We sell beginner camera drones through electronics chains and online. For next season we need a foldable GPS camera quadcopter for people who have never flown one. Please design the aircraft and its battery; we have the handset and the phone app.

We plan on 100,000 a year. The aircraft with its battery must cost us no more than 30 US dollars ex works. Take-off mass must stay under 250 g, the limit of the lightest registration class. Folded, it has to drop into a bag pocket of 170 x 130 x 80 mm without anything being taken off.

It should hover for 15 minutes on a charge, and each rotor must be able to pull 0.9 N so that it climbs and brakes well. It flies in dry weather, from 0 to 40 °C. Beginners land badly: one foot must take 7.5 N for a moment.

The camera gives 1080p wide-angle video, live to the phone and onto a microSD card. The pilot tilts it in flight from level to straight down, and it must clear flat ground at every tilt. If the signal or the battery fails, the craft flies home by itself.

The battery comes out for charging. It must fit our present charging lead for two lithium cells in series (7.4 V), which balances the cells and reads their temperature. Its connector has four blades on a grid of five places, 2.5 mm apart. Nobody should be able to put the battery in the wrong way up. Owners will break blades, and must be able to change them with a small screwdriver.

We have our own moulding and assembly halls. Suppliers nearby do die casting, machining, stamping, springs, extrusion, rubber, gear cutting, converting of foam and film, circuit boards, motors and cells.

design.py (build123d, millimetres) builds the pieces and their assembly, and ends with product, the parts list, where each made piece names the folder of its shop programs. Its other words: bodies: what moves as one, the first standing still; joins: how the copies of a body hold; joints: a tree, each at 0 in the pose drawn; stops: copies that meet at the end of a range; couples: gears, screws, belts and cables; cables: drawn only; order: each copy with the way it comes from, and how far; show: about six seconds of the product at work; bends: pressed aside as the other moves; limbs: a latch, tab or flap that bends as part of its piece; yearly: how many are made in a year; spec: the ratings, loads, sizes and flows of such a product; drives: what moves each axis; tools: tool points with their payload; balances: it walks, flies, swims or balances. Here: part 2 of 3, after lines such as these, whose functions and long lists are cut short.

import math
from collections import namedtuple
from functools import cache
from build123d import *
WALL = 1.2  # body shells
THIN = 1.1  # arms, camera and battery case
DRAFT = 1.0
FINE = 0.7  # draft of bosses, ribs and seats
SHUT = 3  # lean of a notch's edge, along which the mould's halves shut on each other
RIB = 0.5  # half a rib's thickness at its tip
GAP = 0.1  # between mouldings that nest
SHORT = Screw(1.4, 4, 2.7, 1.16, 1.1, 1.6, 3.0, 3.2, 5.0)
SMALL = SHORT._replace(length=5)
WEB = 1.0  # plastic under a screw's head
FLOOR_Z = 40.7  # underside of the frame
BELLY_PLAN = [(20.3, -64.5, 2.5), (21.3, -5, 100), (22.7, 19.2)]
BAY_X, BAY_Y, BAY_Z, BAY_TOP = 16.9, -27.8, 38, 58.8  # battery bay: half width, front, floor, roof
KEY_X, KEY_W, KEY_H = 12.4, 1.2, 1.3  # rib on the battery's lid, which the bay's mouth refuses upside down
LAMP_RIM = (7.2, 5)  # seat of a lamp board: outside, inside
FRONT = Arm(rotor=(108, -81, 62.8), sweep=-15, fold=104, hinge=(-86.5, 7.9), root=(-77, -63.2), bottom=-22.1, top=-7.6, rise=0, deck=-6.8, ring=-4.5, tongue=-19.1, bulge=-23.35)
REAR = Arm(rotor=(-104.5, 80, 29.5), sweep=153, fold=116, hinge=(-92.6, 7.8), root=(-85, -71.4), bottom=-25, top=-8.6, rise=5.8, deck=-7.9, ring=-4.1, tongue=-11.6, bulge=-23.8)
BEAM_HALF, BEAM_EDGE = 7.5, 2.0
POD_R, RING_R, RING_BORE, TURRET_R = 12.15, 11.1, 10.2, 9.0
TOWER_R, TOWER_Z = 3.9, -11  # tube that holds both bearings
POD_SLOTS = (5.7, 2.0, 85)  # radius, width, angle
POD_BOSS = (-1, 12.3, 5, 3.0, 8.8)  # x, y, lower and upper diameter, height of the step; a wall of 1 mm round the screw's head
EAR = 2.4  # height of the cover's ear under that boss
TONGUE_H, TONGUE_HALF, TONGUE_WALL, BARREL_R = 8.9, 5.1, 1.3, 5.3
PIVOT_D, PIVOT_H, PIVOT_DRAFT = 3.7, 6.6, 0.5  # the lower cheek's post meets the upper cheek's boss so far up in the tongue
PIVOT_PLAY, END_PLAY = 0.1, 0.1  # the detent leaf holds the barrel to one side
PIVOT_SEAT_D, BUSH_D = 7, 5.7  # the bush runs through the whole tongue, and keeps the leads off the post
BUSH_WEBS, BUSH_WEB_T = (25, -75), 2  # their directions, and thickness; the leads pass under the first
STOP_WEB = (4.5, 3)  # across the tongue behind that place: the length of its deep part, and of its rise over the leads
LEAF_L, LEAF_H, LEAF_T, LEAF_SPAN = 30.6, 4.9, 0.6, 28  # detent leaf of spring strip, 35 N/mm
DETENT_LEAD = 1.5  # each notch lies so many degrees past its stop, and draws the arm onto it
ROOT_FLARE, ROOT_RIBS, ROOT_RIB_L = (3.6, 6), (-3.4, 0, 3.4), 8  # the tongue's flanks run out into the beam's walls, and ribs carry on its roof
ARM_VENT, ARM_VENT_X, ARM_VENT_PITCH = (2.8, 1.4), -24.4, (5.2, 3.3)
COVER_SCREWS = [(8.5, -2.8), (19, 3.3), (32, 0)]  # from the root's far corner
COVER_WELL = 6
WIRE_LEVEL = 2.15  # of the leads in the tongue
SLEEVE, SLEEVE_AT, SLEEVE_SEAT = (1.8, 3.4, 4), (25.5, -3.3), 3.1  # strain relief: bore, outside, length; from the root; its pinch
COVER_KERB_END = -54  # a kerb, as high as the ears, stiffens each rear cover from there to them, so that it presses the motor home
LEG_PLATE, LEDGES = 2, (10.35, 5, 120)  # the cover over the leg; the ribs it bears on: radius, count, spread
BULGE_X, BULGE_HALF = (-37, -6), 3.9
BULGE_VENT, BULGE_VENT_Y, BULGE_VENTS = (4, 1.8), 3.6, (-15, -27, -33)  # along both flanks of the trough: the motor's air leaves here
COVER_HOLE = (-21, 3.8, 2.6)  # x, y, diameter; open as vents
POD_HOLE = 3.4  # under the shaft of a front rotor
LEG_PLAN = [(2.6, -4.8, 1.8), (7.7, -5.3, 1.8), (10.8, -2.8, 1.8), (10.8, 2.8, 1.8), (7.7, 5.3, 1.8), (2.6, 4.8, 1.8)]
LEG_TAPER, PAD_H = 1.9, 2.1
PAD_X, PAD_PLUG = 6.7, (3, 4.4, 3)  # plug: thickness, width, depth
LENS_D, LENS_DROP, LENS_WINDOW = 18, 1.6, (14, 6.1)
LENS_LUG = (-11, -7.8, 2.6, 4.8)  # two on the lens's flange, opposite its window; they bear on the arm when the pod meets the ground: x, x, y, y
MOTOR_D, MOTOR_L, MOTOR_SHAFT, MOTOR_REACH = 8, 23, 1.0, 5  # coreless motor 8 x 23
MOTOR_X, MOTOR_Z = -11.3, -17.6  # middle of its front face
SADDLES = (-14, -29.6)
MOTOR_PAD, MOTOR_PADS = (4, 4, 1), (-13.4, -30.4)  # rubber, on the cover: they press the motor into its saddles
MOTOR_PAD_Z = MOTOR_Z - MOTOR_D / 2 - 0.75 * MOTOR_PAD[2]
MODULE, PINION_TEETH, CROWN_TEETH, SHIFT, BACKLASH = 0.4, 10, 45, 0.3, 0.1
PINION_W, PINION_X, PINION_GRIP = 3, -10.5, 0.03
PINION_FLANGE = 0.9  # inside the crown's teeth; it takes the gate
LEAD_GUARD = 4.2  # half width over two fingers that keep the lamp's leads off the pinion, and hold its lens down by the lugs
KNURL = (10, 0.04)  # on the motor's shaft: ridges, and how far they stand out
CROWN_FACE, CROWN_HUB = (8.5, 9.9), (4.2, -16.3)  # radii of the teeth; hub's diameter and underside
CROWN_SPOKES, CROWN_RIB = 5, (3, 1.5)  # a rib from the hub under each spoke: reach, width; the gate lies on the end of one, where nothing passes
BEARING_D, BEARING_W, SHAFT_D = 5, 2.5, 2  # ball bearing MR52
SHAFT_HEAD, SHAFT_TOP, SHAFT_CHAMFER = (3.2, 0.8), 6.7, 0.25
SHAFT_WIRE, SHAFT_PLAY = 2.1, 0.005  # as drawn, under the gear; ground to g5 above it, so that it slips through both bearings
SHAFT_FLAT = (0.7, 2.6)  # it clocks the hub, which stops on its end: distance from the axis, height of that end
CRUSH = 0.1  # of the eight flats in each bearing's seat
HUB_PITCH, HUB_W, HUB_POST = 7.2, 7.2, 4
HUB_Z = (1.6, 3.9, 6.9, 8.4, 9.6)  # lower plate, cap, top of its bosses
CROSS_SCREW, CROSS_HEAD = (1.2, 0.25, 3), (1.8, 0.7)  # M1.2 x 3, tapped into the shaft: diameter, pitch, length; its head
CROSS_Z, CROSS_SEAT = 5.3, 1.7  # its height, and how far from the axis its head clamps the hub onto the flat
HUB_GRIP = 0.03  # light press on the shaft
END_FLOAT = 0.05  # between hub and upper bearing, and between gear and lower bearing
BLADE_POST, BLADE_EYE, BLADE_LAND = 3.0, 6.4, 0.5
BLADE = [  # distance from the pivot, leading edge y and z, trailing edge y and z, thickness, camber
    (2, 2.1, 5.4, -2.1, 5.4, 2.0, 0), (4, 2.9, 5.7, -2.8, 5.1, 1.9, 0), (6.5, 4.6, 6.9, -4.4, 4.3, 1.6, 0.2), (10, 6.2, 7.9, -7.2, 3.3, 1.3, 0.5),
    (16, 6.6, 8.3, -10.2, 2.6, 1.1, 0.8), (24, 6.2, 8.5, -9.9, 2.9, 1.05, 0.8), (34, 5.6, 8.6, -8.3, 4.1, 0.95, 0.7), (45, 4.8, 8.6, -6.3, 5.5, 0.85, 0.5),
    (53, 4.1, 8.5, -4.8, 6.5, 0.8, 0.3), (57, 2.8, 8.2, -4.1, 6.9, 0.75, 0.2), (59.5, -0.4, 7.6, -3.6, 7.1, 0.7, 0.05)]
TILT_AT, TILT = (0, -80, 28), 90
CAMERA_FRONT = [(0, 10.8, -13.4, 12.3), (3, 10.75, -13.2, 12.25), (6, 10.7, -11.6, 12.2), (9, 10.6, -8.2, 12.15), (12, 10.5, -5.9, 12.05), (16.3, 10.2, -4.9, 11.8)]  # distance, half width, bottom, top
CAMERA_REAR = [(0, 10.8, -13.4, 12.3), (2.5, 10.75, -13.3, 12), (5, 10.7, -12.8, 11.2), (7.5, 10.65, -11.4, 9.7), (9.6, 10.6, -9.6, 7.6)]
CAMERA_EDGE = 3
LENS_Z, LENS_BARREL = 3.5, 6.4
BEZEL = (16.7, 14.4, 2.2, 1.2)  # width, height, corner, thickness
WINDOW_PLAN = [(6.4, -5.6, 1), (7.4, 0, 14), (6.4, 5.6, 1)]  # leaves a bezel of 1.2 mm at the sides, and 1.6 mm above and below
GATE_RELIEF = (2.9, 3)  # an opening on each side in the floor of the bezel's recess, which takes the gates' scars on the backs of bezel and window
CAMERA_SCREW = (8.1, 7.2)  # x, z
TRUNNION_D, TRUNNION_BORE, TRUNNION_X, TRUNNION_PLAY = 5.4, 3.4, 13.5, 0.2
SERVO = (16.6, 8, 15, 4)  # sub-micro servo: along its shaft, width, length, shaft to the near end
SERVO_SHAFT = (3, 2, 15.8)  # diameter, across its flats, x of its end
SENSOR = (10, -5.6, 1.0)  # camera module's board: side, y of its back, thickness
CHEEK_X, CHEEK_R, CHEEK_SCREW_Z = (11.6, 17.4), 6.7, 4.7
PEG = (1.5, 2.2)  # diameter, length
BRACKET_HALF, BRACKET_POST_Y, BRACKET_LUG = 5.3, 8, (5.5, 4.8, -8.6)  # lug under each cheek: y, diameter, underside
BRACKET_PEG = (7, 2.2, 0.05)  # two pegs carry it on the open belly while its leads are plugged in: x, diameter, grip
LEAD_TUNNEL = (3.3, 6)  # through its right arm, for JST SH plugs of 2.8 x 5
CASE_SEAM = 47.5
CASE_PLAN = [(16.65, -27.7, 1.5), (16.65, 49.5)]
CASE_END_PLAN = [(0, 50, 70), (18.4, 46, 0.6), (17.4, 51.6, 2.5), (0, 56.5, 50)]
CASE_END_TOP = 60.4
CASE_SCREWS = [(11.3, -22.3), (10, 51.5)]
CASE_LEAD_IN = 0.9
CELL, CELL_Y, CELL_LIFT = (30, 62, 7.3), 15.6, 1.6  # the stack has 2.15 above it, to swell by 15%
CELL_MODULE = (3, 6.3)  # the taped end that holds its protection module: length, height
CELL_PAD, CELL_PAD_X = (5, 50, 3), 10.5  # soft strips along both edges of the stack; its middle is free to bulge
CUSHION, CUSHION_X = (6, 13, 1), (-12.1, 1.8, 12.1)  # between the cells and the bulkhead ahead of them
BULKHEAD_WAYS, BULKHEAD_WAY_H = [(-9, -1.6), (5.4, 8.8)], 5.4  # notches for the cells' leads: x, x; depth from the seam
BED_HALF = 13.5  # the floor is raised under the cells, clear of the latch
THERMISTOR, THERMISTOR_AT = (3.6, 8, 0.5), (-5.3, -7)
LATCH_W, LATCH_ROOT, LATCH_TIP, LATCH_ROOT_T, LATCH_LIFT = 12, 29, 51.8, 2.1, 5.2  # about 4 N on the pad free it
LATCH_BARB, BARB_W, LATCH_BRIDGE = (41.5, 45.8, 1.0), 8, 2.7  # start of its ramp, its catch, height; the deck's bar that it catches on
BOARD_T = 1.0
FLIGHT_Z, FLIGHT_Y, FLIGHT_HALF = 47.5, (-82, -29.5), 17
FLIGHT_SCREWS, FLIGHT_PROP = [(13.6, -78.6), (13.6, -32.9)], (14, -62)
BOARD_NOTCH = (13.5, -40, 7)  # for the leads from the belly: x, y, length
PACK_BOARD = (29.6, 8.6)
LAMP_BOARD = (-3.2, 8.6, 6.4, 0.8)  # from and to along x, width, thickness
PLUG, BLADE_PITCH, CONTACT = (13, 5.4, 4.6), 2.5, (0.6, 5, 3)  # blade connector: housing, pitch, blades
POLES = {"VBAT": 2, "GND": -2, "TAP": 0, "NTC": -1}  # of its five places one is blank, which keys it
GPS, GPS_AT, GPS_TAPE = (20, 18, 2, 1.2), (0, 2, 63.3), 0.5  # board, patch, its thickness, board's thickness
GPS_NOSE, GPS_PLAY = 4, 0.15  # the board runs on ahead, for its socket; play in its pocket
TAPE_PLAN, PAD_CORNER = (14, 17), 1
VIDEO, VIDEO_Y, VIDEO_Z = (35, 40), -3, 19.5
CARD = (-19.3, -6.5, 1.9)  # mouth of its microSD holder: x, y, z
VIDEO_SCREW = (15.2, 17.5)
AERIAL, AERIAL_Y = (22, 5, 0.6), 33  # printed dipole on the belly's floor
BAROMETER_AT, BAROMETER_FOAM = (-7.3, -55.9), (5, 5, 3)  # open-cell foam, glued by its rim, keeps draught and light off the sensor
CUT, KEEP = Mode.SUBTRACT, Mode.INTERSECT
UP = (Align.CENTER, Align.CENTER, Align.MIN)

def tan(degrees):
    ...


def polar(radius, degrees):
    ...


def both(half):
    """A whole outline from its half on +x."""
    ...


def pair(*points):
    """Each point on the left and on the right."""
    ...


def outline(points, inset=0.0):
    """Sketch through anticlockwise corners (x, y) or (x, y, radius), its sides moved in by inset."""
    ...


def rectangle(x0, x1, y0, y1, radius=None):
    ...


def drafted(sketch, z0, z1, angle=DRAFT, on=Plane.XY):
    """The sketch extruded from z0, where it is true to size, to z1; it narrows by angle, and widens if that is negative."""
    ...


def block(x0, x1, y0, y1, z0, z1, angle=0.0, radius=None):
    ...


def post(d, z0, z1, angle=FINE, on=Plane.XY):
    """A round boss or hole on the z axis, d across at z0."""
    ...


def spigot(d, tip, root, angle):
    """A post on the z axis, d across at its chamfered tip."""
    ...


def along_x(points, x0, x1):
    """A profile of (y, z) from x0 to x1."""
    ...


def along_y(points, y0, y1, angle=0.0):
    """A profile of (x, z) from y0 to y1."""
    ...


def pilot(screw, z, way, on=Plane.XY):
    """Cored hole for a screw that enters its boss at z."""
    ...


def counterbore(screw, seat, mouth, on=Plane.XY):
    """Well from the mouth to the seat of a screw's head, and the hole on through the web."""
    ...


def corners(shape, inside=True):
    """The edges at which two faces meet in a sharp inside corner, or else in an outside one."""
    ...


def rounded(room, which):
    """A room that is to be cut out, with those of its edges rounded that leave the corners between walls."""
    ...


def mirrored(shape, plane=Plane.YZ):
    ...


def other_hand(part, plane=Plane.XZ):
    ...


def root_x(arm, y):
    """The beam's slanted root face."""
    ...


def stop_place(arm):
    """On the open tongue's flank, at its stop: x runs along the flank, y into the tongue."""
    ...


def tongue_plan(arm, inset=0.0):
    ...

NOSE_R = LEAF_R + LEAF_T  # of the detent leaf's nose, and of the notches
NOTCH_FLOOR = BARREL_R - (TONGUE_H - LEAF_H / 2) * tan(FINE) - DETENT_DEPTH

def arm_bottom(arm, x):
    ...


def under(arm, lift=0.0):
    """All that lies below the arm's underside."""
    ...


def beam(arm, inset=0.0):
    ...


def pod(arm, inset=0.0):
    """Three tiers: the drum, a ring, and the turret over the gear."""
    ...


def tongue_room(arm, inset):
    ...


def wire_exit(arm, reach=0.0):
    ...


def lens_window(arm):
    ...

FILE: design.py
def ear_notch(arm):
    """Under each boss of the pod, for the cover's ear."""
    return post(POD_BOSS[2] + 2 * GAP, arm.bottom + EAR, arm.bottom - 1, -SHUT)


def cover_screws(arm):
    """Each screw of the cover: x, y, and the height at which it enters the shell."""
    beam_screws = [(arm.root[0] + x, y, arm_bottom(arm, arm.root[0] + x) + COVER_WELL) for x, y in COVER_SCREWS]
    return [*beam_screws, *((POD_BOSS[0], side * POD_BOSS[1], arm.bottom + EAR) for side in (1, -1))]


def beam_roof(arm, x):
    """Inside the beam's top wall."""
    return arm.top + (-RING_R - x) * tan(arm.rise) - THIN / 2


def motor_room(d, x0, x1):
    return post(d, x0, x1, 0, Plane.YZ).moved(Pos(0, 0, MOTOR_Z))


def wire_z(arm, x):
    """The leads climb from the motor to the tongue."""
    start, end = MOTOR_Z + 1, arm.tongue + WIRE_LEVEL
    return start + (end - start) * min(max((arm.root[0] + 38 - x) / 26, 0), 1)


def sleeve_at(arm):
    x = arm.root[0] + SLEEVE_AT[0]
    return x, SLEEVE_AT[1], wire_z(arm, x)


def sleeve_jaw(arm, way, end):
    """The rib that pinches the leads' sleeve from above (way 1) or from below, and runs to end."""
    x, y, z = sleeve_at(arm)
    half = SLEEVE_SEAT / 2 + THIN
    jaw = block(x - WALL / 2, x + WALL / 2, -BEAM_HALF if way > 0 else y - half, y + half, z + way * GAP / 2, end, -FINE)
    return jaw - Pos(x, y, z) * post(SLEEVE_SEAT, -1, 1, 0, Plane.YZ)


def bearing_seat(z, way):
    """Eight flats that the outer ring crushes, behind a lead-in."""
    flats = outline([tuple(polar((BEARING_D - CRUSH) / 2 / math.cos(math.pi / 8), 45 * k))[:2] for k in range(8)])
    return [drafted(flats, z, z + way * BEARING_W, 0), post(BEARING_D + 0.5, z, z + way * 0.4, 45)]


def root_braces(arm):
    """Inside the beam: they lead the tongue's flanks into its walls, and the tongue's roof into its top."""
    inner, wall, braces = TONGUE_HALF - TONGUE_WALL, BEAM_HALF - THIN, []
    face = THIN * math.hypot(1, (arm.root[1] - arm.root[0]) / (2 * BEAM_HALF))  # the end wall, along x
    for way, run in zip((-1, 1), ROOT_FLARE):
        start = root_x(arm, way * inner) + face
        plan = [(start - face / 2, way * inner), (start, way * inner), (start + run * 1.15, way * (inner + 1.15 * (wall - inner))), (root_x(arm, way * (wall + 0.4)) + face / 2, way * (wall + 0.4))]
        braces.append(drafted(outline(plan[::way]), arm_bottom(arm, arm.root[0]) + THIN + 0.3, 5, -FINE))
    for y in ROOT_RIBS:
        x, low = root_x(arm, y) + face, arm.tongue + TONGUE_H - THIN - 1
        side = along_y([(x - face, low), (x + 1, low), (x + ROOT_RIB_L, beam_roof(arm, x + ROOT_RIB_L) - THIN / 2), (x + ROOT_RIB_L, 5), (x - face, 5)], -BEAM_HALF, BEAM_HALF)
        braces.append(side & block(-130, 0, y - RIB, y + RIB, low - 0.1, 6, -FINE))
    return [brace & beam(arm, THIN / 2) for brace in braces]


def notch_angles(arm):
    """Where the detent leaf meets the barrel, open and folded."""
    inboard = 180 - arm.sweep if arm.rotor[0] > 0 else -arm.sweep
    return inboard + DETENT_LEAD, inboard - arm.fold - DETENT_LEAD


def bush_bore(arm):
    """Tapered like the post and straight above it, so that one pin of the mould forms it; the chamfered tips of post and boss lead them in."""
    d, waist = PIVOT_D + PIVOT_PLAY, arm.tongue + PIVOT_H
    return post(d, waist, arm.tongue, -PIVOT_DRAFT) + post(d, waist, arm.tongue + TONGUE_H, 0)


@cache
def arm_shell(arm):
    x, y, lower, upper, step = POD_BOSS
    ribs = [(MOTOR_X + RIB + 0.06, 5.8), *((at, MOTOR_D) for at in SADDLES), (MOTOR_X - MOTOR_L - RIB - 0.15, 6)]  # motor stops and saddles: x, bore
    with BuildPart() as shell:
        add([pod(arm), beam(arm), drafted(tongue_plan(arm), arm.tongue, arm.tongue + TONGUE_H, FINE)])
        with Locations((x, y), (x, -y)):
            add([post(lower, arm.bottom + EAR, arm.bottom + step), post(upper, arm.bottom + step - 1, arm.deck - 0.1)])
        add([under(arm), pod(arm, THIN), beam(arm, THIN), tongue_room(arm, TONGUE_WALL), wire_exit(arm)], mode=CUT)
        # Bearing tower with three webs, and the turret's slots
        add(post(2 * TOWER_R, -0.5, TOWER_Z))
        with PolarLocations(0, 3, 60):
            add(block(3, TURRET_R - 0.8, -RIB, RIB, arm.deck - THIN, -0.6, -FINE))
        with BuildSketch():
            for k in range(3):
                SlotArc(Edge.make_circle(POD_SLOTS[0], start_angle=120 * k - POD_SLOTS[2] / 2 + 8, end_angle=120 * k + POD_SLOTS[2] / 2 - 8), POD_SLOTS[1])
        extrude(amount=-2, mode=CUT)
        add([*bearing_seat(0, -1), *bearing_seat(TOWER_Z, 1), post(BEARING_D - 0.9, TOWER_Z, 0)], mode=CUT)
        add([sleeve_jaw(arm, 1, 5) & beam(arm, THIN / 2), *root_braces(arm)])
        if arm is FRONT:
            radius, count, spread = LEDGES
            with PolarLocations(0, count, -spread / 2, spread, endpoint=True):
                add(block(radius, POD_R - 0.9, -RIB, RIB, arm.bottom + THIN, arm.deck - THIN / 2, -FINE))
        for at, bore in ribs:
            rib = block(at - RIB, at + RIB, -BEAM_HALF, BEAM_HALF, MOTOR_Z, 0, -FINE) - motor_room(bore, at - 1, at + 1)
            add(rib & (beam(arm, THIN / 2) + pod(arm, THIN / 2)))
        if arm is REAR:
            stop, bore = ribs[0]
            add(mirrored(block(stop - RIB + 0.05, stop + RIB - 0.05, bore / 2 + 0.1, LEAD_GUARD, LENS_RIM_Z + GAP, MOTOR_Z + 0.2, -PIVOT_DRAFT), Plane.XZ))
        for sx, sy, sz in cover_screws(arm)[:-2]:
            add(Pos(sx, sy) * post(SMALL.boss, sz, beam_roof(arm, sx), -FINE))
            add(Pos(sx, sy) * pilot(SMALL, sz, 1), mode=CUT)
        with Locations((x, y), (x, -y)):
            add([ear_notch(arm), pilot(SMALL, arm.bottom + EAR, 1)], mode=CUT)
        # Hinge: the bush, webbed to both flanks, a web behind the open stop, and for each end of the swing a detent notch with a web behind it
        top, low = arm.tongue + TONGUE_H, arm.tongue + TONGUE_H - LEAF_H - 0.3
        inside = drafted(tongue_plan(arm, TONGUE_WALL / 2), arm.tongue, top, 0)
        for angle, foot in zip(BUSH_WEBS, (low, arm.tongue + 1.2)):
            add(block(BUSH_D / 2 - 0.5, 2 * BARREL_R, -BUSH_WEB_T / 2, BUSH_WEB_T / 2, foot, top - 0.5, -FINE).moved(Location((*arm.hinge, 0), (0, 0, angle))) & inside)
        (deep, rise), far = STOP_WEB, 3 * BARREL_R
        web = block(-RIB, RIB, 0, far, arm.tongue + 1.2, top - 0.5, -FINE) - along_x([(deep, arm.tongue + 1), (far + 1, arm.tongue + 1), (far + 1, low), (deep + rise, low)], -WALL, WALL)
        add(web.moved(stop_place(arm)) & inside)
        beside_web = lambda edge: all(abs(Plane(stop_place(arm)).to_local_coords(edge @ t).X) < 2 * RIB for t in (0, 1)) and edge.length > 2 * WALL
        fillet(corners(shell.part).filter_by(beside_web), RIB)
        with Locations(arm.hinge):
            add(post(BUSH_D, arm.tongue, top - 0.5, -PIVOT_DRAFT))
            for angle in notch_angles(arm):
                add(Rot(0, 0, angle) * block(BUSH_D / 2 - 0.5, NOTCH_FLOOR, -1.2, 1.2, low, top - 0.5, -FINE))
                add(Pos(polar(NOTCH_FLOOR + NOSE_R, angle)) * post(2 * NOSE_R, low, top + 1, -PIVOT_DRAFT), mode=CUT)
            add(bush_bore(arm), mode=CUT)
        with BuildSketch(Plane.XY.offset(arm.top - THIN - 0.3)):
            with Locations((ARM_VENT_X, 0)):
                with GridLocations(*ARM_VENT_PITCH, 4, 3):
                    RectangleRounded(*ARM_VENT, 0.4)
        extrude(amount=6, mode=CUT)
        if arm is REAR:
            add(lens_window(arm), mode=CUT)
    return shell.part


def root_plane(arm):
    """On the root face: x points out of it toward the hinge, y up."""
    run = Vector(arm.root[1] - arm.root[0], 2 * BEAM_HALF).normalized()
    return Plane((arm.root[0], -BEAM_HALF, 0), x_dir=(-run.Y, run.X, 0), z_dir=run)


def riser(arm, out, top, angle=FINE):
    """What lies on the beam's side of the cover's step up to the tongue, out from the root face, up to top."""
    lean = (top - arm.bottom) * tan(angle)
    return drafted(outline([(-40, arm.bottom - 1), (out - lean, arm.bottom - 1), (out, top), (-40, top)]), -20, 50, 0, root_plane(arm))


def bulge(arm, inset=0.0):
    """The cover's trough under the motor."""
    return block(BULGE_X[0] + inset, BULGE_X[1] - inset, inset - BULGE_HALF, BULGE_HALF - inset, arm.bulge + inset, MOTOR_Z + 2, -8, 1.5)


def leg(arm, inset=0.0):
    return drafted(outline([p[:2] for p in LEG_PLAN] if inset else LEG_PLAN, inset), arm.bottom + 2 * inset, PAD_H - arm.rotor[2] + (PAD_PLUG[2] + THIN) * bool(inset), LEG_TAPER)


def cover_kerb(arm):
    """Along both edges of the cover, and round the lens's flange to the ears; between the edges it is open, for the scar of the lens's gate."""
    fit, inner = THIN + GAP, 2 * THIN + GAP
    room = post(2 * (POD_R - inner), arm.bottom, arm.top, -FINE) + block(-130, 0, inner - BEAM_HALF, BEAM_HALF - inner, arm.bottom, arm.top, -FINE)
    reach = block(COVER_KERB_END, POD_BOSS[0], -POD_R, POD_R, arm.bottom, arm.top, FINE)
    return ((pod(arm, fit) + beam(arm, fit)) & (under(arm, EAR) - under(arm, THIN / 2)) & reach) - room


@cache
def arm_cover(arm):
    x, y, lower, *_ = POD_BOSS
    fit, plate_top = THIN + GAP, arm.tongue + 1
    layer = under(arm, THIN) - under(arm)
    step = drafted(tongue_plan(arm, TONGUE_WALL + GAP), arm.bottom, plate_top, 0)
    with BuildPart() as cover:
        add([pod(arm, fit) & layer, beam(arm, fit) & layer, step & layer & riser(arm, -0.2, plate_top)])
        add((tongue_room(arm, TONGUE_WALL + GAP) & riser(arm, -0.2, plate_top)) - riser(arm, -1.3, plate_top + 1) - under(arm))
        add((step & block(-130, 0, -30, 30, arm.tongue, plate_top)) - riser(arm, -1.0, plate_top + 1))
        add(bulge(arm) & under(arm, 0.5))
        add(bulge(arm, 1.0), mode=CUT)
        with Locations(arm.hinge):
            add(post(BUSH_D + 2 * GAP, arm.tongue - 1, plate_top + 1, 0), mode=CUT)
        add(sleeve_jaw(arm, -1, arm_bottom(arm, sleeve_at(arm)[0]) + THIN / 2))
        with BuildSketch(Plane.XY.offset(arm.bottom - 2)):
            with Locations(*((at, side * BULGE_VENT_Y) for at in BULGE_VENTS for side in (1, -1))):
                RectangleRounded(*BULGE_VENT, 0.4)
            with Locations(*((COVER_HOLE[0], side * COVER_HOLE[1]) for side in (1, -1))):
                Circle(COVER_HOLE[2] / 2)
        extrude(amount=7, mode=CUT)
        if arm is FRONT:
            add([leg(arm), post(2 * LEDGES[0] - 0.5, arm.bottom + 0.5, arm.bottom + LEG_PLATE, 0) & block(x - lower / 2, 12, -12, 12, -30, 0)])
            add(rounded(leg(arm, THIN), lambda edge: edge.length > POD_R), mode=CUT)
            add([pad_plug(-arm.rotor[2]), post(POD_HOLE, arm.bottom - 1, arm.bottom + LEG_PLATE + 1, 0)], mode=CUT)
        else:
            add(pod(arm) & layer & block(7, 15, -LENS_WINDOW[0] / 2, LENS_WINDOW[0] / 2, arm.bottom, arm.bottom + THIN))
            add(post(LENS_D + 2 * GAP, arm.bottom - 1, arm.bottom + 3, 0), mode=CUT)
            add(cover_kerb(arm))
            for at in MOTOR_PADS:  # their seats
                add(Pos(at, 0) * block(-MOTOR_PAD[0] / 2, MOTOR_PAD[0] / 2, -MOTOR_PAD[1] / 2, MOTOR_PAD[1] / 2, MOTOR_PAD_Z, min(arm_bottom(arm, at), arm.bulge) + 0.5))
        for sx, sy, sz in cover_screws(arm):
            with Locations((sx, sy)):
                add(post(lower, arm.bottom, sz, 0) if abs(sy) == y else post(SMALL.tube, sz, arm_bottom(arm, sx) + 0.55, -FINE))
                add(counterbore(SMALL, sz - WEB, arm.bottom - 1), mode=CUT)
    return cover.part


def make_left_front_arm():
    return arm_shell(FRONT)


def make_right_front_arm():
    return other_hand(arm_shell(FRONT))


def make_right_rear_arm():
    return arm_shell(REAR)


def make_left_rear_arm():
    return other_hand(arm_shell(REAR))


def make_left_front_cover():
    return arm_cover(FRONT)


def make_right_front_cover():
    return other_hand(arm_cover(FRONT))


def make_right_rear_cover():
    return arm_cover(REAR)


def make_left_rear_cover():
    return other_hand(arm_cover(REAR))


def pad_plug(floor, squeeze=0.0):
    thick, wide, deep = PAD_PLUG
    return block(PAD_X - thick / 2 - squeeze, PAD_X + thick / 2 + squeeze, -wide / 2 - squeeze, wide / 2 + squeeze, floor + PAD_H, floor + PAD_H + deep - 2 * squeeze, DRAFT, 0.8)

def make_foot_pad():
    shrink = (FRONT.rotor[2] + FRONT.bottom - PAD_H) * tan(LEG_TAPER) + 0.25
    with BuildPart() as pad:
        add(drafted(outline([(*p[:2], shrink + 0.7) for p in LEG_PLAN], shrink), PAD_H, 0, 2))
        add(pad_plug(0, 0.2))
    return pad.part


def make_motor_pad():
    with BuildPart() as pad:
        with BuildSketch():
            RectangleRounded(*MOTOR_PAD[:2], PAD_CORNER)
        extrude(amount=MOTOR_PAD[2])
    return pad.part


def make_sleeve():
    bore, outside, length = SLEEVE
    with BuildPart() as sleeve:
        Cylinder(outside / 2, length)
        Hole(bore / 2)
    return sleeve.part


LENS_RIM_Z = REAR.bottom + 2.2  # where its lamp board lies


def make_rear_lens():
    low, seat = REAR.bottom - LENS_DROP, REAR.bottom + THIN
    width, height = LENS_WINDOW
    outer, inner = LAMP_RIM
    with BuildPart() as lens:
        with BuildSketch(Plane.XZ):
            Polygon((0, low + 0.4), (1.1, low + 0.4), (1.3, low), (LENS_D / 2 - 0.7, low), (LENS_D / 2, low + 0.7), (LENS_D / 2, seat), (9.7, seat), (9.7, seat + 1.1),
                    (LENS_D / 2 - 1.05, seat + 1.1), (LENS_D / 2 - 1.1, low + THIN), (outer / 2, low + THIN), (outer / 2 - 0.03, LENS_RIM_Z), (inner / 2 + 0.03, LENS_RIM_Z),
                    (inner / 2, low + 1.6), (0, low + 1.6), align=None)
        revolve(axis=Axis.Z)
        add(mirrored(block(*LENS_LUG, seat, LENS_RIM_Z, DRAFT), Plane.XZ))
        window = along_x(both([(width / 2, seat), (width / 2 - (height - THIN) * tan(SHUT), REAR.bottom + height - GAP, 1.4)]), 4, 15)
        add((pod(REAR) - pod(REAR, 1.4)) & window)
        add((pod(REAR, 0.5) - post(19, low, 0, 0)) & block(4, 15, 0.3 - width / 2, width / 2 - 0.3, seat, seat + 1.1) - (pod(REAR, 0.4) - pod(REAR, THIN + GAP) - window))
        with PolarLocations(POD_R + 0.25, 11, -30, 66):  # flutes
            add(post(1.1, seat + 0.5, seat + height, -DRAFT), mode=CUT)
    return lens.part


# ---- Rotor drive

def pinion_half_angle(radius):
    """Half the angle that a pinion tooth takes at that radius."""
    pitch = MODULE * PINION_TEETH / 2
    involute = lambda r: math.tan(a := math.acos(min(pitch * math.cos(math.radians(20)) / r, 1))) - a
    return MODULE * (math.pi / 2 + 2 * SHIFT * tan(20)) / (2 * pitch) + involute(pitch) - involute(radius)


PINION_R = MODULE * PINION_TEETH / 2
PINION_TIP, PINION_ROOT = PINION_R + MODULE * (0.9 + SHIFT), PINION_R - MODULE * (1.25 - SHIFT)
CROWN_TIP, CROWN_ROOT = MOTOR_Z + PINION_ROOT + 0.45 * MODULE, MOTOR_Z + PINION_TIP + 0.3 * MODULE
CROWN_BACK = CROWN_ROOT + 1.1


def make_pinion():
    radii = (PINION_R * math.cos(math.radians(20)), PINION_R + 0.15, PINION_TIP)
    with BuildPart() as pinion:
        with BuildSketch():
            with BuildLine():
                for k in range(PINION_TEETH):
                    middle, step = 360 * k / PINION_TEETH, 360 / PINION_TEETH
                    rising, falling = ([polar(r, middle + way * math.degrees(pinion_half_angle(r))) for r in radii] for way in (-1, 1))
                    foot = math.degrees(pinion_half_angle(PINION_ROOT))
                    Line(polar(PINION_ROOT, middle - foot), rising[0])
                    ThreePointArc(*rising)
                    Line(rising[-1], falling[-1])
                    ThreePointArc(*falling)
                    Polyline(falling[0], polar(PINION_ROOT, middle + foot), polar(PINION_ROOT, middle + step - foot))
            make_face()
        extrude(amount=PINION_W)
        add(post(2 * PINION_TIP + 0.02, PINION_W, PINION_W + PINION_FLANGE, 0))
        Hole((MOTOR_SHAFT - PINION_GRIP) / 2)
    return pinion.part


def crown_tooth_section(radius):
    """At each radius a crown tooth is the rack tooth that rolls with the pinion there."""
    rolling = radius * PINION_TEETH / CROWN_TEETH
    flank = math.tan(math.acos(PINION_R * math.cos(math.radians(20)) / rolling))
    half = (2 * math.pi * radius / CROWN_TEETH - 2 * rolling * pinion_half_angle(rolling) - BACKLASH) / 2
    tip, root = ((half + (z - MOTOR_Z - rolling) * flank, z) for z in (CROWN_TIP, CROWN_ROOT + 0.05))
    return Plane.YZ.offset(radius) * outline(both([tip, root]))


def make_crown_gear():
    (hub, low), (reach, width) = CROWN_HUB, CROWN_RIB
    with BuildPart() as gear:
        with BuildSketch(Plane.XZ):
            Polygon((0, low), (hub / 2, low), (hub / 2, CROWN_ROOT), (CROWN_FACE[1] + 0.1, CROWN_ROOT), (CROWN_FACE[1] + 0.1, CROWN_BACK), (hub / 2, CROWN_BACK),
                    (hub / 2 - 0.03, TOWER_Z - 0.45), (1.5, TOWER_Z - 0.45), (1.5, TOWER_Z - END_FLOAT), (0, TOWER_Z - END_FLOAT), align=None)
        revolve(axis=Axis.Z)
        with PolarLocations(0, CROWN_TEETH):
            add(Solid.make_loft([crown_tooth_section(r).outer_wire() for r in CROWN_FACE], ruled=True))
        with PolarLocations(0, CROWN_SPOKES, 180):
            add(block(hub / 2 - 0.5, reach + width / 2, -width / 2, width / 2, low, CROWN_ROOT, -DRAFT))
        with PolarLocations(5.3, CROWN_SPOKES):
            add(post(3.6, low, 0, 0), mode=CUT)
        add(post(SHAFT_WIRE - 0.03, low, 0, 0), mode=CUT)
    return gear.part


SHAFT_SHOULDER = TOWER_Z - 0.5


def shaft_flat(grip=0.0):
    return block(-SHAFT_D, SHAFT_D, SHAFT_FLAT[0] - grip, SHAFT_D, SHAFT_FLAT[1], SHAFT_TOP + 1)


def make_rotor_shaft():  # slightly thicker under the crown gear
    head, height = SHAFT_HEAD
    with BuildPart() as shaft:
        add([post(SHAFT_D - SHAFT_PLAY, CROWN_HUB[1], SHAFT_TOP, 0), post(SHAFT_WIRE, CROWN_HUB[1], SHAFT_SHOULDER, 0), post(head, CROWN_HUB[1] - height, CROWN_HUB[1], 0)])
        ends = shaft.edges().filter_by(GeomType.CIRCLE).sort_by(Axis.Z)
        chamfer([ends[0], ends[-1]], SHAFT_CHAMFER)
        add(shaft_flat(), mode=CUT)
        with Locations((0, 0, CROSS_Z)):
            add(post(CROSS_SCREW[0], -2, 2, 0, Plane.XZ), mode=CUT)
    return shaft.part


def make_bearing_outer():
    with BuildPart() as ring:
        Cylinder(BEARING_D / 2, BEARING_W, align=UP)
        chamfer(ring.edges().filter_by(GeomType.CIRCLE), 0.1)
        Hole(1.55)
    return ring.part


def make_bearing_inner():
    with BuildPart() as ring:
        Cylinder(1.5, BEARING_W, align=UP)
        Hole(SHAFT_D / 2)
    return ring.part


def make_motor_can():
    with BuildPart() as can:
        add(post(MOTOR_D, 0, -MOTOR_L, 0))
        fillet(can.edges().group_by(Axis.Z)[-1], 0.4)
        add(post(3, 0, 0.5, 0))
        add([post(MOTOR_D - 1, -MOTOR_L, 0.4 - MOTOR_L, 0), post(MOTOR_SHAFT + 0.06, 1, 2 - MOTOR_L, 0)], mode=CUT)
    return can.part


def make_motor_shaft():
    with BuildPart() as shaft:
        add(post(MOTOR_SHAFT, MOTOR_REACH, 3 - MOTOR_L, 0))
        chamfer(shaft.edges().group_by(Axis.Z)[-1], 0.1)
        ridges, height = KNURL
        knurl = outline([tuple(polar(MOTOR_SHAFT / 2 + (height if k % 2 else -height), 180 * k / ridges))[:2] for k in range(2 * ridges)])
        add(drafted(knurl, PINION_X - MOTOR_X + 0.3, PINION_X - MOTOR_X + PINION_W - 0.3, 0))
    return shaft.part


# ---- Rotors

BLADE_PIVOTS = pair((HUB_PITCH, 0))
SPIGOT = 0.4  # of the hub's posts in its cap


def cross_hole(reach=3):
    """Through the middle post, with a pocket for the screw's head."""
    return Pos(0, 0, CROSS_Z) * (post(CROSS_SCREW[0] + 0.15, 3, -CROSS_SEAT, 0, Plane.XZ) + post(CROSS_HEAD[0] + 0.15, -CROSS_SEAT, -reach, 0, Plane.XZ))


def make_hub():
    low, high, cap, *_ = HUB_Z
    with BuildPart() as hub:
        with BuildSketch(Plane.XY.offset(low)):
            Rectangle(2 * HUB_PITCH, HUB_W - 1.2)
        extrude(amount=1.5)
        with Locations(*BLADE_PIVOTS):
            add([post(HUB_W, low, high, DRAFT), post(BLADE_POST, high, cap + SPIGOT, 0.5)])
            add(post(SHORT.pilot, low, cap + 1, 0), mode=CUT)
        add([post(HUB_W - 1.4, low, END_FLOAT + 0.45, DRAFT), post(3, low, END_FLOAT, 0)])
        add(block(-HUB_POST / 2, HUB_POST / 2, -HUB_POST / 2, HUB_POST / 2, low + 1, cap, FINE, 0.6))
        add([post(SHAFT_D - SHAFT_PLAY - HUB_GRIP, 0, cap, 0) - shaft_flat(HUB_GRIP / 2), cross_hole()], mode=CUT)
    return hub.part


def make_hub_cap():
    _, _, low, high, top = HUB_Z
    with BuildPart() as cap:
        with BuildSketch(Plane.XY.offset(low)):
            SlotCenterToCenter(2 * HUB_PITCH, HUB_W)
        extrude(amount=high - low)
        fillet(cap.edges().group_by(Axis.Z)[-1], 0.4)
        with Locations((0, 0), *BLADE_PIVOTS):
            add(post(4.9, high, top, 3))
        add(post(2.6, low, high, 0), mode=CUT)
        with Locations(*BLADE_PIVOTS):
            add([post(BLADE_POST + 0.05, low, low + SPIGOT, 0), counterbore(SHORT, low + SPIGOT + WEB, top + 1)], mode=CUT)
    return cap.part


def blade_section(x, lead_y, lead_z, trail_y, trail_z, thickness, camber):
    middle = Vector(x, (lead_y + trail_y) / 2, (lead_z + trail_z) / 2 + camber)
    lead, trail, land, half = Vector(x, lead_y, lead_z), Vector(x, trail_y, trail_z), Vector(0, 0, max(BLADE_LAND, thickness - 0.8) / 2), Vector(0, 0, thickness / 2)
    return Face(Wire([Edge.make_three_point_arc(lead + land, middle + half, trail + land), Edge.make_line(trail + land, trail - land),
                      Edge.make_three_point_arc(trail - land, middle - half, lead - land), Edge.make_line(lead - land, lead + land)]))


@cache
def make_blade_a():  # turns anticlockwise, seen from above
    with BuildPart() as blade:
        loft([blade_section(*row) for row in BLADE])
        add(post(BLADE_EYE, HUB_Z[1] + GAP, HUB_Z[2] - GAP, 0))
        Hole((BLADE_POST + 0.2) / 2)
    return blade.part


def make_blade_b():
    return other_hand(make_blade_a())


# ---- Camera

@cache
def camera_half(way, inset=0.0):
    """The housing ahead of the tilt axis (way -1) or behind it (way 1)."""
    rows = CAMERA_FRONT if way < 0 else CAMERA_REAR
    sections = []
    for k, (distance, half, bottom, top) in enumerate(rows):
        before, after = rows[max(k - 1, 0)], rows[min(k + 1, len(rows) - 1)]
        lean = [math.hypot(1, (after[i] - before[i]) / (after[0] - before[0])) for i in (2, 3)]
        sketch = rectangle(inset - half, half - inset, bottom + inset * lean[0], top - inset * lean[1], CAMERA_EDGE - inset)
        sections.append(Plane.XZ.offset(-way * distance) * sketch)
    with BuildPart() as shape:
        loft(sections)
        if inset:
            end = rows[-1][0] - inset - (BEZEL[3] - 0.2) * (way < 0)
            add(block(-20, 20, way * end, way * 30, -20, 20), mode=CUT)
    return shape.part


def on_x(d, x0, x1):
    return post(d, x0, x1, 0, Plane.YZ)


def trunnions(way):
    return [shape & block(-20, 20, 0, way * 10, -10, 10) for shape in mirrored(on_x(TRUNNION_D, CAMERA_FRONT[0][1] - 0.6, TRUNNION_X))]


def servo_ribs(way):
    """In each half of the housing: two ribs across the servo's case, and a stop at its foot."""
    long, wide, tall, near = SERVO
    room = block(SERVO_FACE - long - 0.05, 20, -wide / 2, wide / 2, near - tall, near)
    plans = [*(rectangle(x - RIB, x + RIB, -14, -1.5) for x in (-4.5, 6)), rectangle(-10.5, SERVO_FACE - long - 0.2, -7.5, -6.5)]
    return [(drafted(plan, -way * 0.3, -way * CAMERA_FACE, -FINE, Plane.XZ) & camera_half(way, THIN / 2)) - room for plan in plans]


SERVO_FACE = CAMERA_FRONT[0][1] - THIN - 0.15  # x of its case at the shaft
CAMERA_FACE = CAMERA_FRONT[-1][0]


def bezel_plan(inset=0.0):
    width, height, corner, _ = BEZEL
    return rectangle(inset - width / 2, width / 2 - inset, LENS_Z - height / 2 + inset, LENS_Z + height / 2 - inset, corner - inset)


def make_camera_front():
    x, z = CAMERA_SCREW
    recess = CAMERA_FACE - BEZEL[3] + 0.2
    with BuildPart() as front:
        add(camera_half(-1))
        chamfer(front.edges().group_by(Axis.Y)[0], 0.5)
        add(rounded(camera_half(-1, THIN), lambda edge: edge.center().Y < -1), mode=CUT)
        add([*trunnions(-1), *servo_ribs(-1)])
        with Locations(*pair((x, 0, z))):
            add(post(SMALL.boss + 0.2, 0, recess - 0.5, -FINE, Plane.XZ))
            add(pilot(SMALL, 0, 1, Plane.XZ), mode=CUT)
        with Locations((0, 0, LENS_Z)):
            add(post(LENS_BARREL + 2.2, recess - 3, recess - 0.5, 0, Plane.XZ))
            add(post(LENS_BARREL + 0.06, 5, 20, 0, Plane.XZ), mode=CUT)
        add([on_x(TRUNNION_BORE, -20, 20) - block(-9, 9, -5, 5, -5, 5), drafted(bezel_plan(-0.05), recess, 20, 0, Plane.XZ)], mode=CUT)
        (width, height), edge = GATE_RELIEF, BEZEL[0] / 2 + 0.05
        add(mirrored(drafted(rectangle(edge - width, edge, LENS_Z - height / 2, LENS_Z + height / 2, 0.4), recess - THIN - 1, recess, 0, Plane.XZ)), mode=CUT)
    return front.part


def make_camera_back():
    x, z = CAMERA_SCREW
    with BuildPart() as back:
        add(camera_half(1))
        add(rounded(camera_half(1, THIN), lambda edge: edge.center().Y > 1), mode=CUT)
        add([*trunnions(1), *servo_ribs(1)])
        for at in pair((x, 0, z)):
            add((Pos(at) * post(SMALL.tube, 0, -12, -FINE, Plane.XZ)) & camera_half(1, THIN / 2))
        with Locations(*pair((x, 0, z))):
            add(counterbore(SMALL, -WEB, -12, Plane.XZ), mode=CUT)
        add(on_x(TRUNNION_BORE, -20, 20) - block(-9, 9, -5, 5, -5, 5), mode=CUT)
    return back.part


def window_plan(inset=0.0):
    return Pos(0, LENS_Z) * outline(both(WINDOW_PLAN), inset)


def make_bezel():
    with BuildPart() as bezel:
        extrude(bezel_plan(), BEZEL[3])
        extrude(window_plan(), BEZEL[3], mode=CUT)
    return bezel.part


def make_window():
    with BuildPart() as window:
        extrude(window_plan(0.08), BEZEL[3])
        with Locations((0, LENS_Z, BEZEL[3])):
            CounterSinkHole(LENS_BARREL / 2 + 0.05, LENS_BARREL / 2 + 1, counter_sink_angle=140)
    return window.part


def cheek(way):
    """Half of the left round cheek, ahead of the tilt axis (way -1) or behind it."""
    x0, x1 = CHEEK_X
    with BuildPart() as half:
        with BuildSketch(Plane.XZ):
            Polygon((x0, 0), (x1, 0), (x1 - 0.1, CHEEK_R - 1.3), (x1 - 1.3, CHEEK_R), (x0 + 0.12, CHEEK_R), align=None)
        revolve(axis=Axis((0, 0, 0), (-way, 0, 0)), revolution_arc=180)
    return half.part


CAP_SCREW, CAP_PEG = ((sum(CHEEK_X) / 2 - 0.2, 0, way * CHEEK_SCREW_Z) for way in (1, -1))


def pivot_bore():
    return on_x(TRUNNION_D + TRUNNION_PLAY, CHEEK_X[0] - 1, CHEEK_X[1] - THIN - GAP)


def bracket_front_holes():
    """Trunnion bores, screw holes and, on the right, the way for the camera's leads and their JST SH plugs."""
    x, (width, height) = -sum(CHEEK_X) / 2, LEAD_TUNNEL
    holes = [*mirrored(Pos(CAP_SCREW) * pilot(SMALL, 0, -1, Plane.XZ)), *mirrored(Pos(CAP_PEG) * post(PEG[0] + GAP, 0, -PEG[1] - 0.3, 0, Plane.XZ))]
    return [*mirrored(pivot_bore()), *holes, drafted(rectangle(x - width / 2, x + width / 2, -height / 2, height / 2, 0.4), 0, -6, FINE, Plane.XZ)]


BRACKET_BACK = BELLY_PLAN[0][1] - TILT_AT[1] + 0.1  # it leans on the belly's front wall


def bracket_pockets(reach=1):
    x, half = sum(CHEEK_X) / 2, LEAD_TUNNEL[0] / 2 - 0.15
    return mirrored(drafted(rectangle(x - half, x + half, -3.9, LEAD_TUNNEL[1] / 2, 0.4), -5.8, -BRACKET_BACK - reach, -FINE, Plane.XZ))


def make_camera_bracket():
    x0, x1 = CHEEK_X
    top, (shaft, flats, end) = FLOOR_Z - TILT_AT[2], SERVO_SHAFT
    with BuildPart() as bracket:
        add(mirrored(cheek(1)))
        for way in (1, -1):
            add(mirrored(block(x0 + 0.05, x1 - 0.2, 2, BRACKET_BACK, 0, way * BRACKET_HALF, DRAFT)))
            add(block(-x0 - 1, x0 + 1, BRACKET_BACK - WALL, BRACKET_BACK, 0, way * BRACKET_HALF, DRAFT))
        with Locations(*pair(((x0 + x1) / 2, BRACKET_POST_Y))):
            add([post(4.5, BRACKET_HALF - 1, top - 3.7), post(SMALL.boss, top - 4, top)])
            add(pilot(SMALL, top, -1), mode=CUT)
        y, d, low = BRACKET_LUG
        with Locations(*pair(((x0 + x1) / 2, y))):
            add(post(d, 1 - BRACKET_HALF, low))
            add(post(d - 2.2, -BRACKET_HALF - 0.3, low, -FINE), mode=CUT)
        add(mirrored(Pos(CAP_SCREW) * post(SMALL.boss, -0.5, 1 - BRACKET_POST_Y, 0, Plane.XZ)))
        add([*bracket_front_holes(), *bracket_pockets()], mode=CUT)
        add(mirrored(Pos(BRACKET_PEG[0], BRACKET_BACK, 0) * Rot(-90, 0, 0) * spigot(BRACKET_PEG[1], 2, -0.5, 0)))
        # Fork that holds the servo's shaft by its flats
        key = on_x(TRUNNION_D + 0.4, TRUNNION_X + 0.3, x1 - THIN + 0.3) & block(0, 20, 0, 10, -10, 10)
        add([key, on_x(TRUNNION_D, TRUNNION_X + 0.3, end + 0.1) & block(0, 20, -1.5, 1, -10, 10)])
        add(block(TRUNNION_X, end + 0.2, -3, shaft / 2 + 0.05, -flats / 2 - 0.02, flats / 2 + 0.02), mode=CUT)
    return bracket.part


def make_left_cheek_cap():
    with BuildPart() as cap:
        add(cheek(-1))
        add(pivot_bore(), mode=CUT)
        with Locations(CAP_SCREW):
            add(counterbore(SMALL, WEB + 0.4, 8, Plane.XZ), mode=CUT)
        with Locations(CAP_PEG):
            add(post(PEG[0], 0, -PEG[1], 0, Plane.XZ))
    return cap.part


def make_right_cheek_cap():
    return other_hand(make_left_cheek_cap(), Plane.YZ)


def make_servo_case():
    long, wide, tall, near = SERVO
    with BuildPart() as case:
        add(drafted(rectangle(-wide / 2, wide / 2, near - tall, near, 0.8), SERVO_FACE - long, SERVO_FACE, 0, Plane.YZ))
        add(on_x(SERVO_SHAFT[0] + 0.06, SERVO_FACE - 5, SERVO_FACE), mode=CUT)
    return case.part


def make_servo_shaft():
    d, flats, end = SERVO_SHAFT
    with BuildPart() as shaft:
        add(on_x(d, SERVO_FACE - 4.9, end))
        add([block(TRUNNION_X, end + 1, -d, d, way * flats / 2, way * d) for way in (1, -1)], mode=CUT)
    return shaft.part


LENS_FRONT = CAMERA_FACE - 0.4


def make_camera_module():
    side, back, thick = SENSOR
    with BuildPart() as module:
        with BuildSketch(Plane.XZ.offset(-back)):
            Rectangle(side, side)
        extrude(amount=thick)
        with BuildSketch(Plane.XZ.offset(thick - back)):
            RectangleRounded(8, 8, 0.6)
        extrude(amount=CAMERA_FACE - BEZEL[3] - 2.8 + back - thick)
        add(post(LENS_BARREL, -back, LENS_FRONT - 1, 0, Plane.XZ))
    return module.part


def make_lens_ring():
    with BuildPart() as ring:
        add(post(LENS_BARREL - 0.2, LENS_FRONT - 1, LENS_FRONT, 0, Plane.XZ))
        add(post(LENS_BARREL - 1.2, LENS_FRONT - 1, LENS_FRONT, 0, Plane.XZ), mode=CUT)
    return ring.part


def make_lens_glass():
    with BuildPart() as glass:
        add(post(LENS_BARREL - 1.2, LENS_FRONT - 1, LENS_FRONT + 0.1, 0, Plane.XZ))
        fillet(glass.edges().group_by(Axis.Y)[0], 0.8)
    return glass.part


# ---- Battery

CASE_LOW, CASE_TOP = BAY_Z + GAP, BAY_TOP - 0.15
CELL_Z = CASE_LOW + THIN + CELL_LIFT
CELL_FRONT, CELL_BACK, CELL_TOP = CELL_Y - CELL[1] / 2, CELL_Y + CELL[1] / 2, CELL_Z + 2 * CELL[2]


@cache
def case_half(way, inset=0.0):
    """The battery case above its seam (way 1) or below it: the box for the cells, and the end that closes the tail."""
    start, (box_end, tail_end) = CASE_SEAM - way * bool(inset), (CASE_TOP, CASE_END_TOP) if way > 0 else (CASE_LOW, CASE_LOW)
    box = both([CASE_PLAN[0], (CASE_PLAN[1][0], CASE_PLAN[1][1] + 1.7 * inset)])
    with BuildPart() as shape:
        add(drafted(outline(box, inset), start, box_end - way * inset, FINE))
        if not inset:  # it clears the round corners of the bay
            fillet(shape.edges().group_by(Axis.Z)[-1 if way > 0 else 0].sort_by(Axis.Y)[:-1], WALL)
        add(drafted(outline(both(CASE_END_PLAN), inset), start, tail_end - way * inset, DRAFT))
        if not inset:  # a lead-in along the front edge
            y, reach = CASE_PLAN[0][1] + GAP, CASE_LEAD_IN + 1
            add(along_x([(y - 1, box_end + way), (y - 1, box_end - way * reach), (y + reach, box_end + way)][::way], -20, 20), mode=CUT)
    return shape.part


def bulkhead(way):
    """In each half of the case, between cells and pack board; notched for the leads."""
    root, face, half = CASE_TOP - THIN / 2 if way > 0 else CASE_LOW + THIN / 2, CELL_FRONT - CUSHION[2], CASE_PLAN[0][0] - THIN / 2 - GAP
    notches = [block(x0, x1, face - 2, face + 1, CASE_SEAM + way * BULKHEAD_WAY_H, CASE_SEAM - way, -FINE) for x0, x1 in BULKHEAD_WAYS]
    return block(-half, half, face - THIN - 0.05, face - 0.05, CASE_SEAM, root, -FINE) - notches


def cell_stops(way):
    """Two ribs behind the cells."""
    (x, y), root = CASE_SCREWS[1], CASE_END_TOP - THIN / 2 if way > 0 else CASE_LOW + THIN / 2
    return mirrored(block(x - RIB, x + RIB, CELL_BACK + 0.2, y - 1.2, CASE_SEAM, root, -FINE) & case_half(way, THIN / 2))


def bed_hollows(inset=0.0):
    """Under the raised floor; their ends slope, so that they pass the deck's edge."""
    low, top, edge = CASE_LOW - 1, CELL_Z - THIN - inset, BED_HALF - THIN - inset
    side = lambda y0, y1: [(y0 - 3, low), (y1 + 3, low), (y1, top), (y0, top)]
    flanks = mirrored(along_x(side(CELL_FRONT + 3 + inset, CELL_BACK - 3 - inset), LATCH_W / 2 + 1.6 + THIN + inset, edge))
    return [along_x(side(CELL_FRONT + 3 + inset, LATCH_ROOT - 5 - inset), -edge, edge), *flanks]


def socket_window():
    width, _, height = PLUG
    return block(-width / 2 - 0.3, width / 2 + 0.3, CASE_PLAN[0][1] - 2, CASE_PLAN[0][1] + 2, CASE_SEAM + BOARD_T + height + 0.2, CASE_SEAM - 0.5, -SHUT)


def make_battery_tray():
    floor, (ramp, catch, barb), half = CASE_LOW + THIN / 2, LATCH_BARB, LATCH_W / 2
    with BuildPart() as tray:
        add(case_half(-1))
        add(case_half(-1, THIN), mode=CUT)
        add(bulkhead(-1))
        fillet(corners(tray.part), THIN / 2)
        add(block(-BED_HALF, BED_HALF, CELL_FRONT - CUSHION[2] - RIB, CELL_BACK, floor, CELL_Z) - block(-half - 1.6, half + 1.6, LATCH_ROOT, 60, 30, 45))
        add(bed_hollows(), mode=CUT)
        add(cell_stops(-1))
        with Locations(*pair(*CASE_SCREWS)):
            add(post(SMALL.tube, CASE_SEAM, floor, -FINE))
            add(counterbore(SMALL, CASE_SEAM - WEB, CASE_LOW - 1), mode=CUT)
        # Latch: a tongue in the floor, tapered from a thick root, with a barb and a finger pad
        add(block(-half - 1, half + 1, LATCH_ROOT, LATCH_TIP + 1, CASE_LOW - 1, CASE_LOW + THIN + 0.5) - block(-half, half, 0, LATCH_TIP, 30, 45), mode=CUT)
        add(along_x([(LATCH_ROOT, floor), (catch, floor), (catch, CASE_LOW + THIN), (LATCH_ROOT, CASE_LOW + LATCH_ROOT_T)], -half, half))
        add(along_x([(ramp, floor), (ramp, CASE_LOW), (catch - 0.6, CASE_LOW - barb), (catch, CASE_LOW - barb), (catch, floor)], -BARB_W / 2, BARB_W / 2))
        add(block(-BARB_W / 2, BARB_W / 2, LATCH_TIP - 2, LATCH_TIP - 0.2, floor, CASE_LOW - 4, DRAFT))
    return tray.part


def make_battery_lid():
    with BuildPart() as lid:
        add(case_half(1))
        add(case_half(1, THIN), mode=CUT)
        add(bulkhead(1))
        fillet(corners(lid.part), THIN / 2)
        add(block(KEY_X - KEY_W / 2, KEY_X + KEY_W / 2, CASE_PLAN[0][1] + 2, CASE_PLAN[1][1], CASE_TOP + KEY_H, CASE_TOP - 0.3, -FINE) - case_half(1, THIN))
        add(cell_stops(1))
        for (x, y), z in zip(CASE_SCREWS, (CASE_SEAM + BOARD_T, CASE_SEAM)):
            with Locations(*pair((x, y))):
                add(post(SMALL.boss, z, CASE_TOP - THIN / 2, -FINE) if y < 0 else post(SMALL.boss, z, CASE_END_TOP - THIN / 2, -FINE))
                add(pilot(SMALL, z, 1), mode=CUT)
        stop = Pos(0, LATCH_TIP - 2.7) * post(3, CASE_LOW + THIN + (LATCH_TIP - 1.2 - LATCH_ROOT) * tan(LATCH_LIFT), CASE_END_TOP, -FINE)
        add(stop & (case_half(1, THIN / 2) + block(-5, 5, 40, 55, CASE_LOW, CASE_SEAM)))  # it stops the latch short of the cells
        add(socket_window(), mode=CUT)
    return lid.part


def make_cell():
    (width, length, thick), (end, height) = CELL, CELL_MODULE
    with BuildPart() as cell:
        add([block(-width / 2, width / 2, end - length / 2, length / 2, 0, thick), block(0.3 - width / 2, width / 2 - 0.3, -length / 2, end - length / 2, (thick - height) / 2, (thick + height) / 2)])
        fillet(cell.edges().filter_by(Axis.Y), 2)
    return cell.part


def make_cell_cushion():
    with BuildPart() as cushion:
        with BuildSketch():
            RectangleRounded(*CUSHION[:2], PAD_CORNER)
        extrude(amount=CUSHION[2])
    return cushion.part


def make_thermistor():
    with BuildPart() as thermistor:
        with BuildSketch():
            RectangleRounded(*THERMISTOR[:2], 0.5)
        extrude(amount=THERMISTOR[2])
    return thermistor.part


def make_cell_pad():
    with BuildPart() as pad:
        with BuildSketch():
            RectangleRounded(*CELL_PAD[:2], PAD_CORNER)
        extrude(amount=CELL_PAD[2])
    return pad.part


# ---- Boards and electronic units

def flight_plan():
    (front, back), (notch, y, length) = FLIGHT_Y, BOARD_NOTCH
    return both([(FLIGHT_HALF, front, 2), (FLIGHT_HALF, y - length / 2, 0.6), (notch, y - length / 2, 1), (notch, y + length / 2, 1), (FLIGHT_HALF, y + length / 2, 0.6), (FLIGHT_HALF, back, 2)])


def pack_plan():
    y, (width, length) = CASE_SCREWS[0][1], PACK_BOARD
    return both([(width / 2, y - length / 2 + 0.3, 1), (width / 2, y + length / 2 + 0.3, 1)])


def lamp_plan():
    x0, x1, width, _ = LAMP_BOARD
    return [(x0, -width / 2, 1), (x1, -width / 2, 1), (x1, width / 2, 1), (x0, width / 2, 1)]


LAMP_PADS = [(7.2, 1.4), (7.2, -1.4)]
PACK_PADS = [(7, -19.8), (-7.9, -24.2), (-7.4, -19.8), (-3.5, -19.8)]  # upper cell's plus, lower cell's minus, and the two leads that join the cells
THERMISTOR_PADS = [(-10.6, -19.2), (-13.3, -19.2)]
PLUG_Y, PACK_SOCKET_Y = -31.8, -24.2  # their pins
BOARD_HOLE = 1.7


def make_flight_board():
    with BuildPart() as board:
        extrude(outline(flight_plan()), BOARD_T)
        with Locations(*pair(*FLIGHT_SCREWS)):
            Hole(BOARD_HOLE / 2)
    return board.part


def make_barometer_foam():
    with BuildPart() as foam:
        with BuildSketch():
            RectangleRounded(*BAROMETER_FOAM[:2], PAD_CORNER)
        extrude(amount=BAROMETER_FOAM[2])
    return foam.part


def make_pack_board():
    with BuildPart() as board:
        extrude(outline(pack_plan()), BOARD_T)
        with Locations(*pair(CASE_SCREWS[0])):
            Hole(BOARD_HOLE / 2)
    return board.part


def make_lamp_board():
    with BuildPart() as board:
        extrude(outline(lamp_plan()), LAMP_BOARD[3])
    return board.part


def contact_blades(play=0.0):
    thick, long, high = CONTACT
    blade = block(-thick / 2, thick / 2, -1, long + play, (PLUG[2] - high) / 2 - play, (PLUG[2] + high) / 2 + play)
    return [Pos(place * BLADE_PITCH, 0) * blade for place in POLES.values()]


def make_battery_plug():
    width, length, height = PLUG
    with BuildPart() as plug:
        add([block(-width / 2, width / 2, -length, 0, 0, height), *contact_blades()])
    return plug.part


def make_battery_socket():
    width, length, height = PLUG
    with BuildPart() as socket:
        add(block(-width / 2, width / 2, 0.2, length + 1.2, 0, height))
        add(contact_blades(0.3), mode=CUT)
    return socket.part


TACT_SWITCH_W = 6  # body, both ways
TACT_SWITCH_H = 5  # height of the button's top over the board
TACT_SWITCH_HB = 3.5  # height of the body over the board
TACT_SWITCH_BUTTON = 3.5  # button diameter
TACT_SWITCH_RIM = 5  # height of the button's round part; below H if a square head for a cap stands on it
TACT_SWITCH_SQ = 0.0  # side of the square head, 0 if none
TACT_SWITCH_PX = 8  # terminals apart along x, middle of hole or pad
TACT_SWITCH_PY = 4.5  # terminals apart along y
TACT_SWITCH_LEG = 0.7  # terminal width

TACT_SWITCH_PIN = 0  # terminal length below the board's top, 0 for surface mount
TACT_SWITCH_SPAN = 9  # width over the terminals


def make_tact_switch_body():
    side, pin = TACT_SWITCH_W / 2, TACT_SWITCH_PX / 2
    leg = [(side - 0.3, 1), (side - 0.3, 1.3), (side + 0.7, 1.3), (side + 0.7, 0.3), (TACT_SWITCH_SPAN / 2, 0.3), (TACT_SWITCH_SPAN / 2, 0), (side + 0.4, 0), (side + 0.4, 1)]
    if TACT_SWITCH_PIN:  # kinked, so that it holds in the board until it is soldered
        leg = [(side - 0.3, 1), (side - 0.3, 1.3), (pin + 0.15, 1.3), (pin + 0.15, 0), (TACT_SWITCH_SPAN / 2, -1), (pin + 0.15, -2), (pin + 0.1, -TACT_SWITCH_PIN),
               (pin - 0.1, -TACT_SWITCH_PIN), (pin - 0.15, -2), (TACT_SWITCH_SPAN / 2 - 0.3, -1), (pin - 0.15, 0), (pin - 0.15, 1)]
    with BuildPart() as body:
        with Locations((0, 0, (TACT_SWITCH_HB - 0.4) / 2)):
            Box(TACT_SWITCH_W, TACT_SWITCH_W, TACT_SWITCH_HB - 0.4)
        with Locations((0, 0, TACT_SWITCH_HB - 0.2)):
            Box(TACT_SWITCH_W - 0.3, TACT_SWITCH_W - 0.3, 0.4)  # the steel cover
        with Locations(*[(s * 0.38 * TACT_SWITCH_W, t * 0.38 * TACT_SWITCH_W, TACT_SWITCH_HB + 0.1) for s in (-1, 1) for t in (-1, 1)]):
            Cylinder(0.07 * TACT_SWITCH_W, 0.2)  # the pegs that rivet it on
        with Locations((0, 0, TACT_SWITCH_HB)):
            Cylinder(TACT_SWITCH_BUTTON / 2 + 0.1, 2.6, mode=Mode.SUBTRACT)
        for y in (-TACT_SWITCH_PY / 2, TACT_SWITCH_PY / 2):
            with BuildSketch(Plane.XZ.offset(y)):
                with BuildLine():
                    Polyline(*leg, close=True)
                make_face()
                mirror(about=Plane.YZ)
            extrude(amount=TACT_SWITCH_LEG / 2, both=True)
    return body.part


def make_tact_switch_button():
    with BuildPart() as button:
        with Locations((0, 0, TACT_SWITCH_HB - 0.8)):
            Cylinder(TACT_SWITCH_BUTTON / 2, TACT_SWITCH_RIM - TACT_SWITCH_HB + 0.8, align=(Align.CENTER, Align.CENTER, Align.MIN))
        chamfer(button.faces().sort_by(Axis.Z)[-1].edges(), 0.15)
        if TACT_SWITCH_SQ:
            with Locations((0, 0, (TACT_SWITCH_RIM + TACT_SWITCH_H) / 2)):
                Box(TACT_SWITCH_SQ, TACT_SWITCH_SQ, TACT_SWITCH_H - TACT_SWITCH_RIM)  # a cap presses onto it
    return button.part


def make_gps_receiver():  # z = 0 on top of its ceramic patch
    side, patch, thick, board = GPS
    with BuildPart() as gps:
        add([block(-patch / 2, patch / 2, -patch / 2, patch / 2, 0, -thick, 0, 1.5), block(-side / 2, side / 2, -side / 2 - GPS_NOSE, side / 2, -thick, -thick - board, 0, 1)])
        add(block(-4, 4, -side / 2 - GPS_NOSE, -side / 2 - 0.5, -thick, 0))  # low socket
    return gps.part


def make_gps_tape():
    with BuildPart() as tape:
        with BuildSketch():
            RectangleRounded(*TAPE_PLAN, PAD_CORNER)
        extrude(amount=GPS_TAPE)
    return tape.part


def make_video_unit():
    width, length = VIDEO
    with BuildPart() as unit:
        add(block(-width / 2, width / 2, -length / 2, length / 2, 0, BOARD_T, 0, 1.5))
        with GridLocations(2 * VIDEO_SCREW[0], 2 * VIDEO_SCREW[1], 2, 2):
            Hole(BOARD_HOLE / 2)
        add([block(-11, 11, 2, 18, BOARD_T, 3.4), block(4, 14, -11, -1, BOARD_T, 2.2)])  # radio's shield and video chip
        add([block(-11, -2, -19.5, -15.5, BOARD_T, 4), block(2, 9, -19.5, -15.5, BOARD_T, 4)])  # sockets
        x, y, z = CARD
        add(block(x, x + 14.5, y - 7, y + 7, BOARD_T, z + 0.9))
        add(block(x, x + 13.5, y - 5.6, y + 5.6, z - 0.5, z + 0.5), mode=CUT)  # slot for a microSD card, 15 x 11 x 1
    return unit.part


def make_aerial():
    with BuildPart() as aerial:
        with BuildSketch():
            RectangleRounded(*AERIAL[:2], 1)
        extrude(amount=AERIAL[2])
    return aerial.part
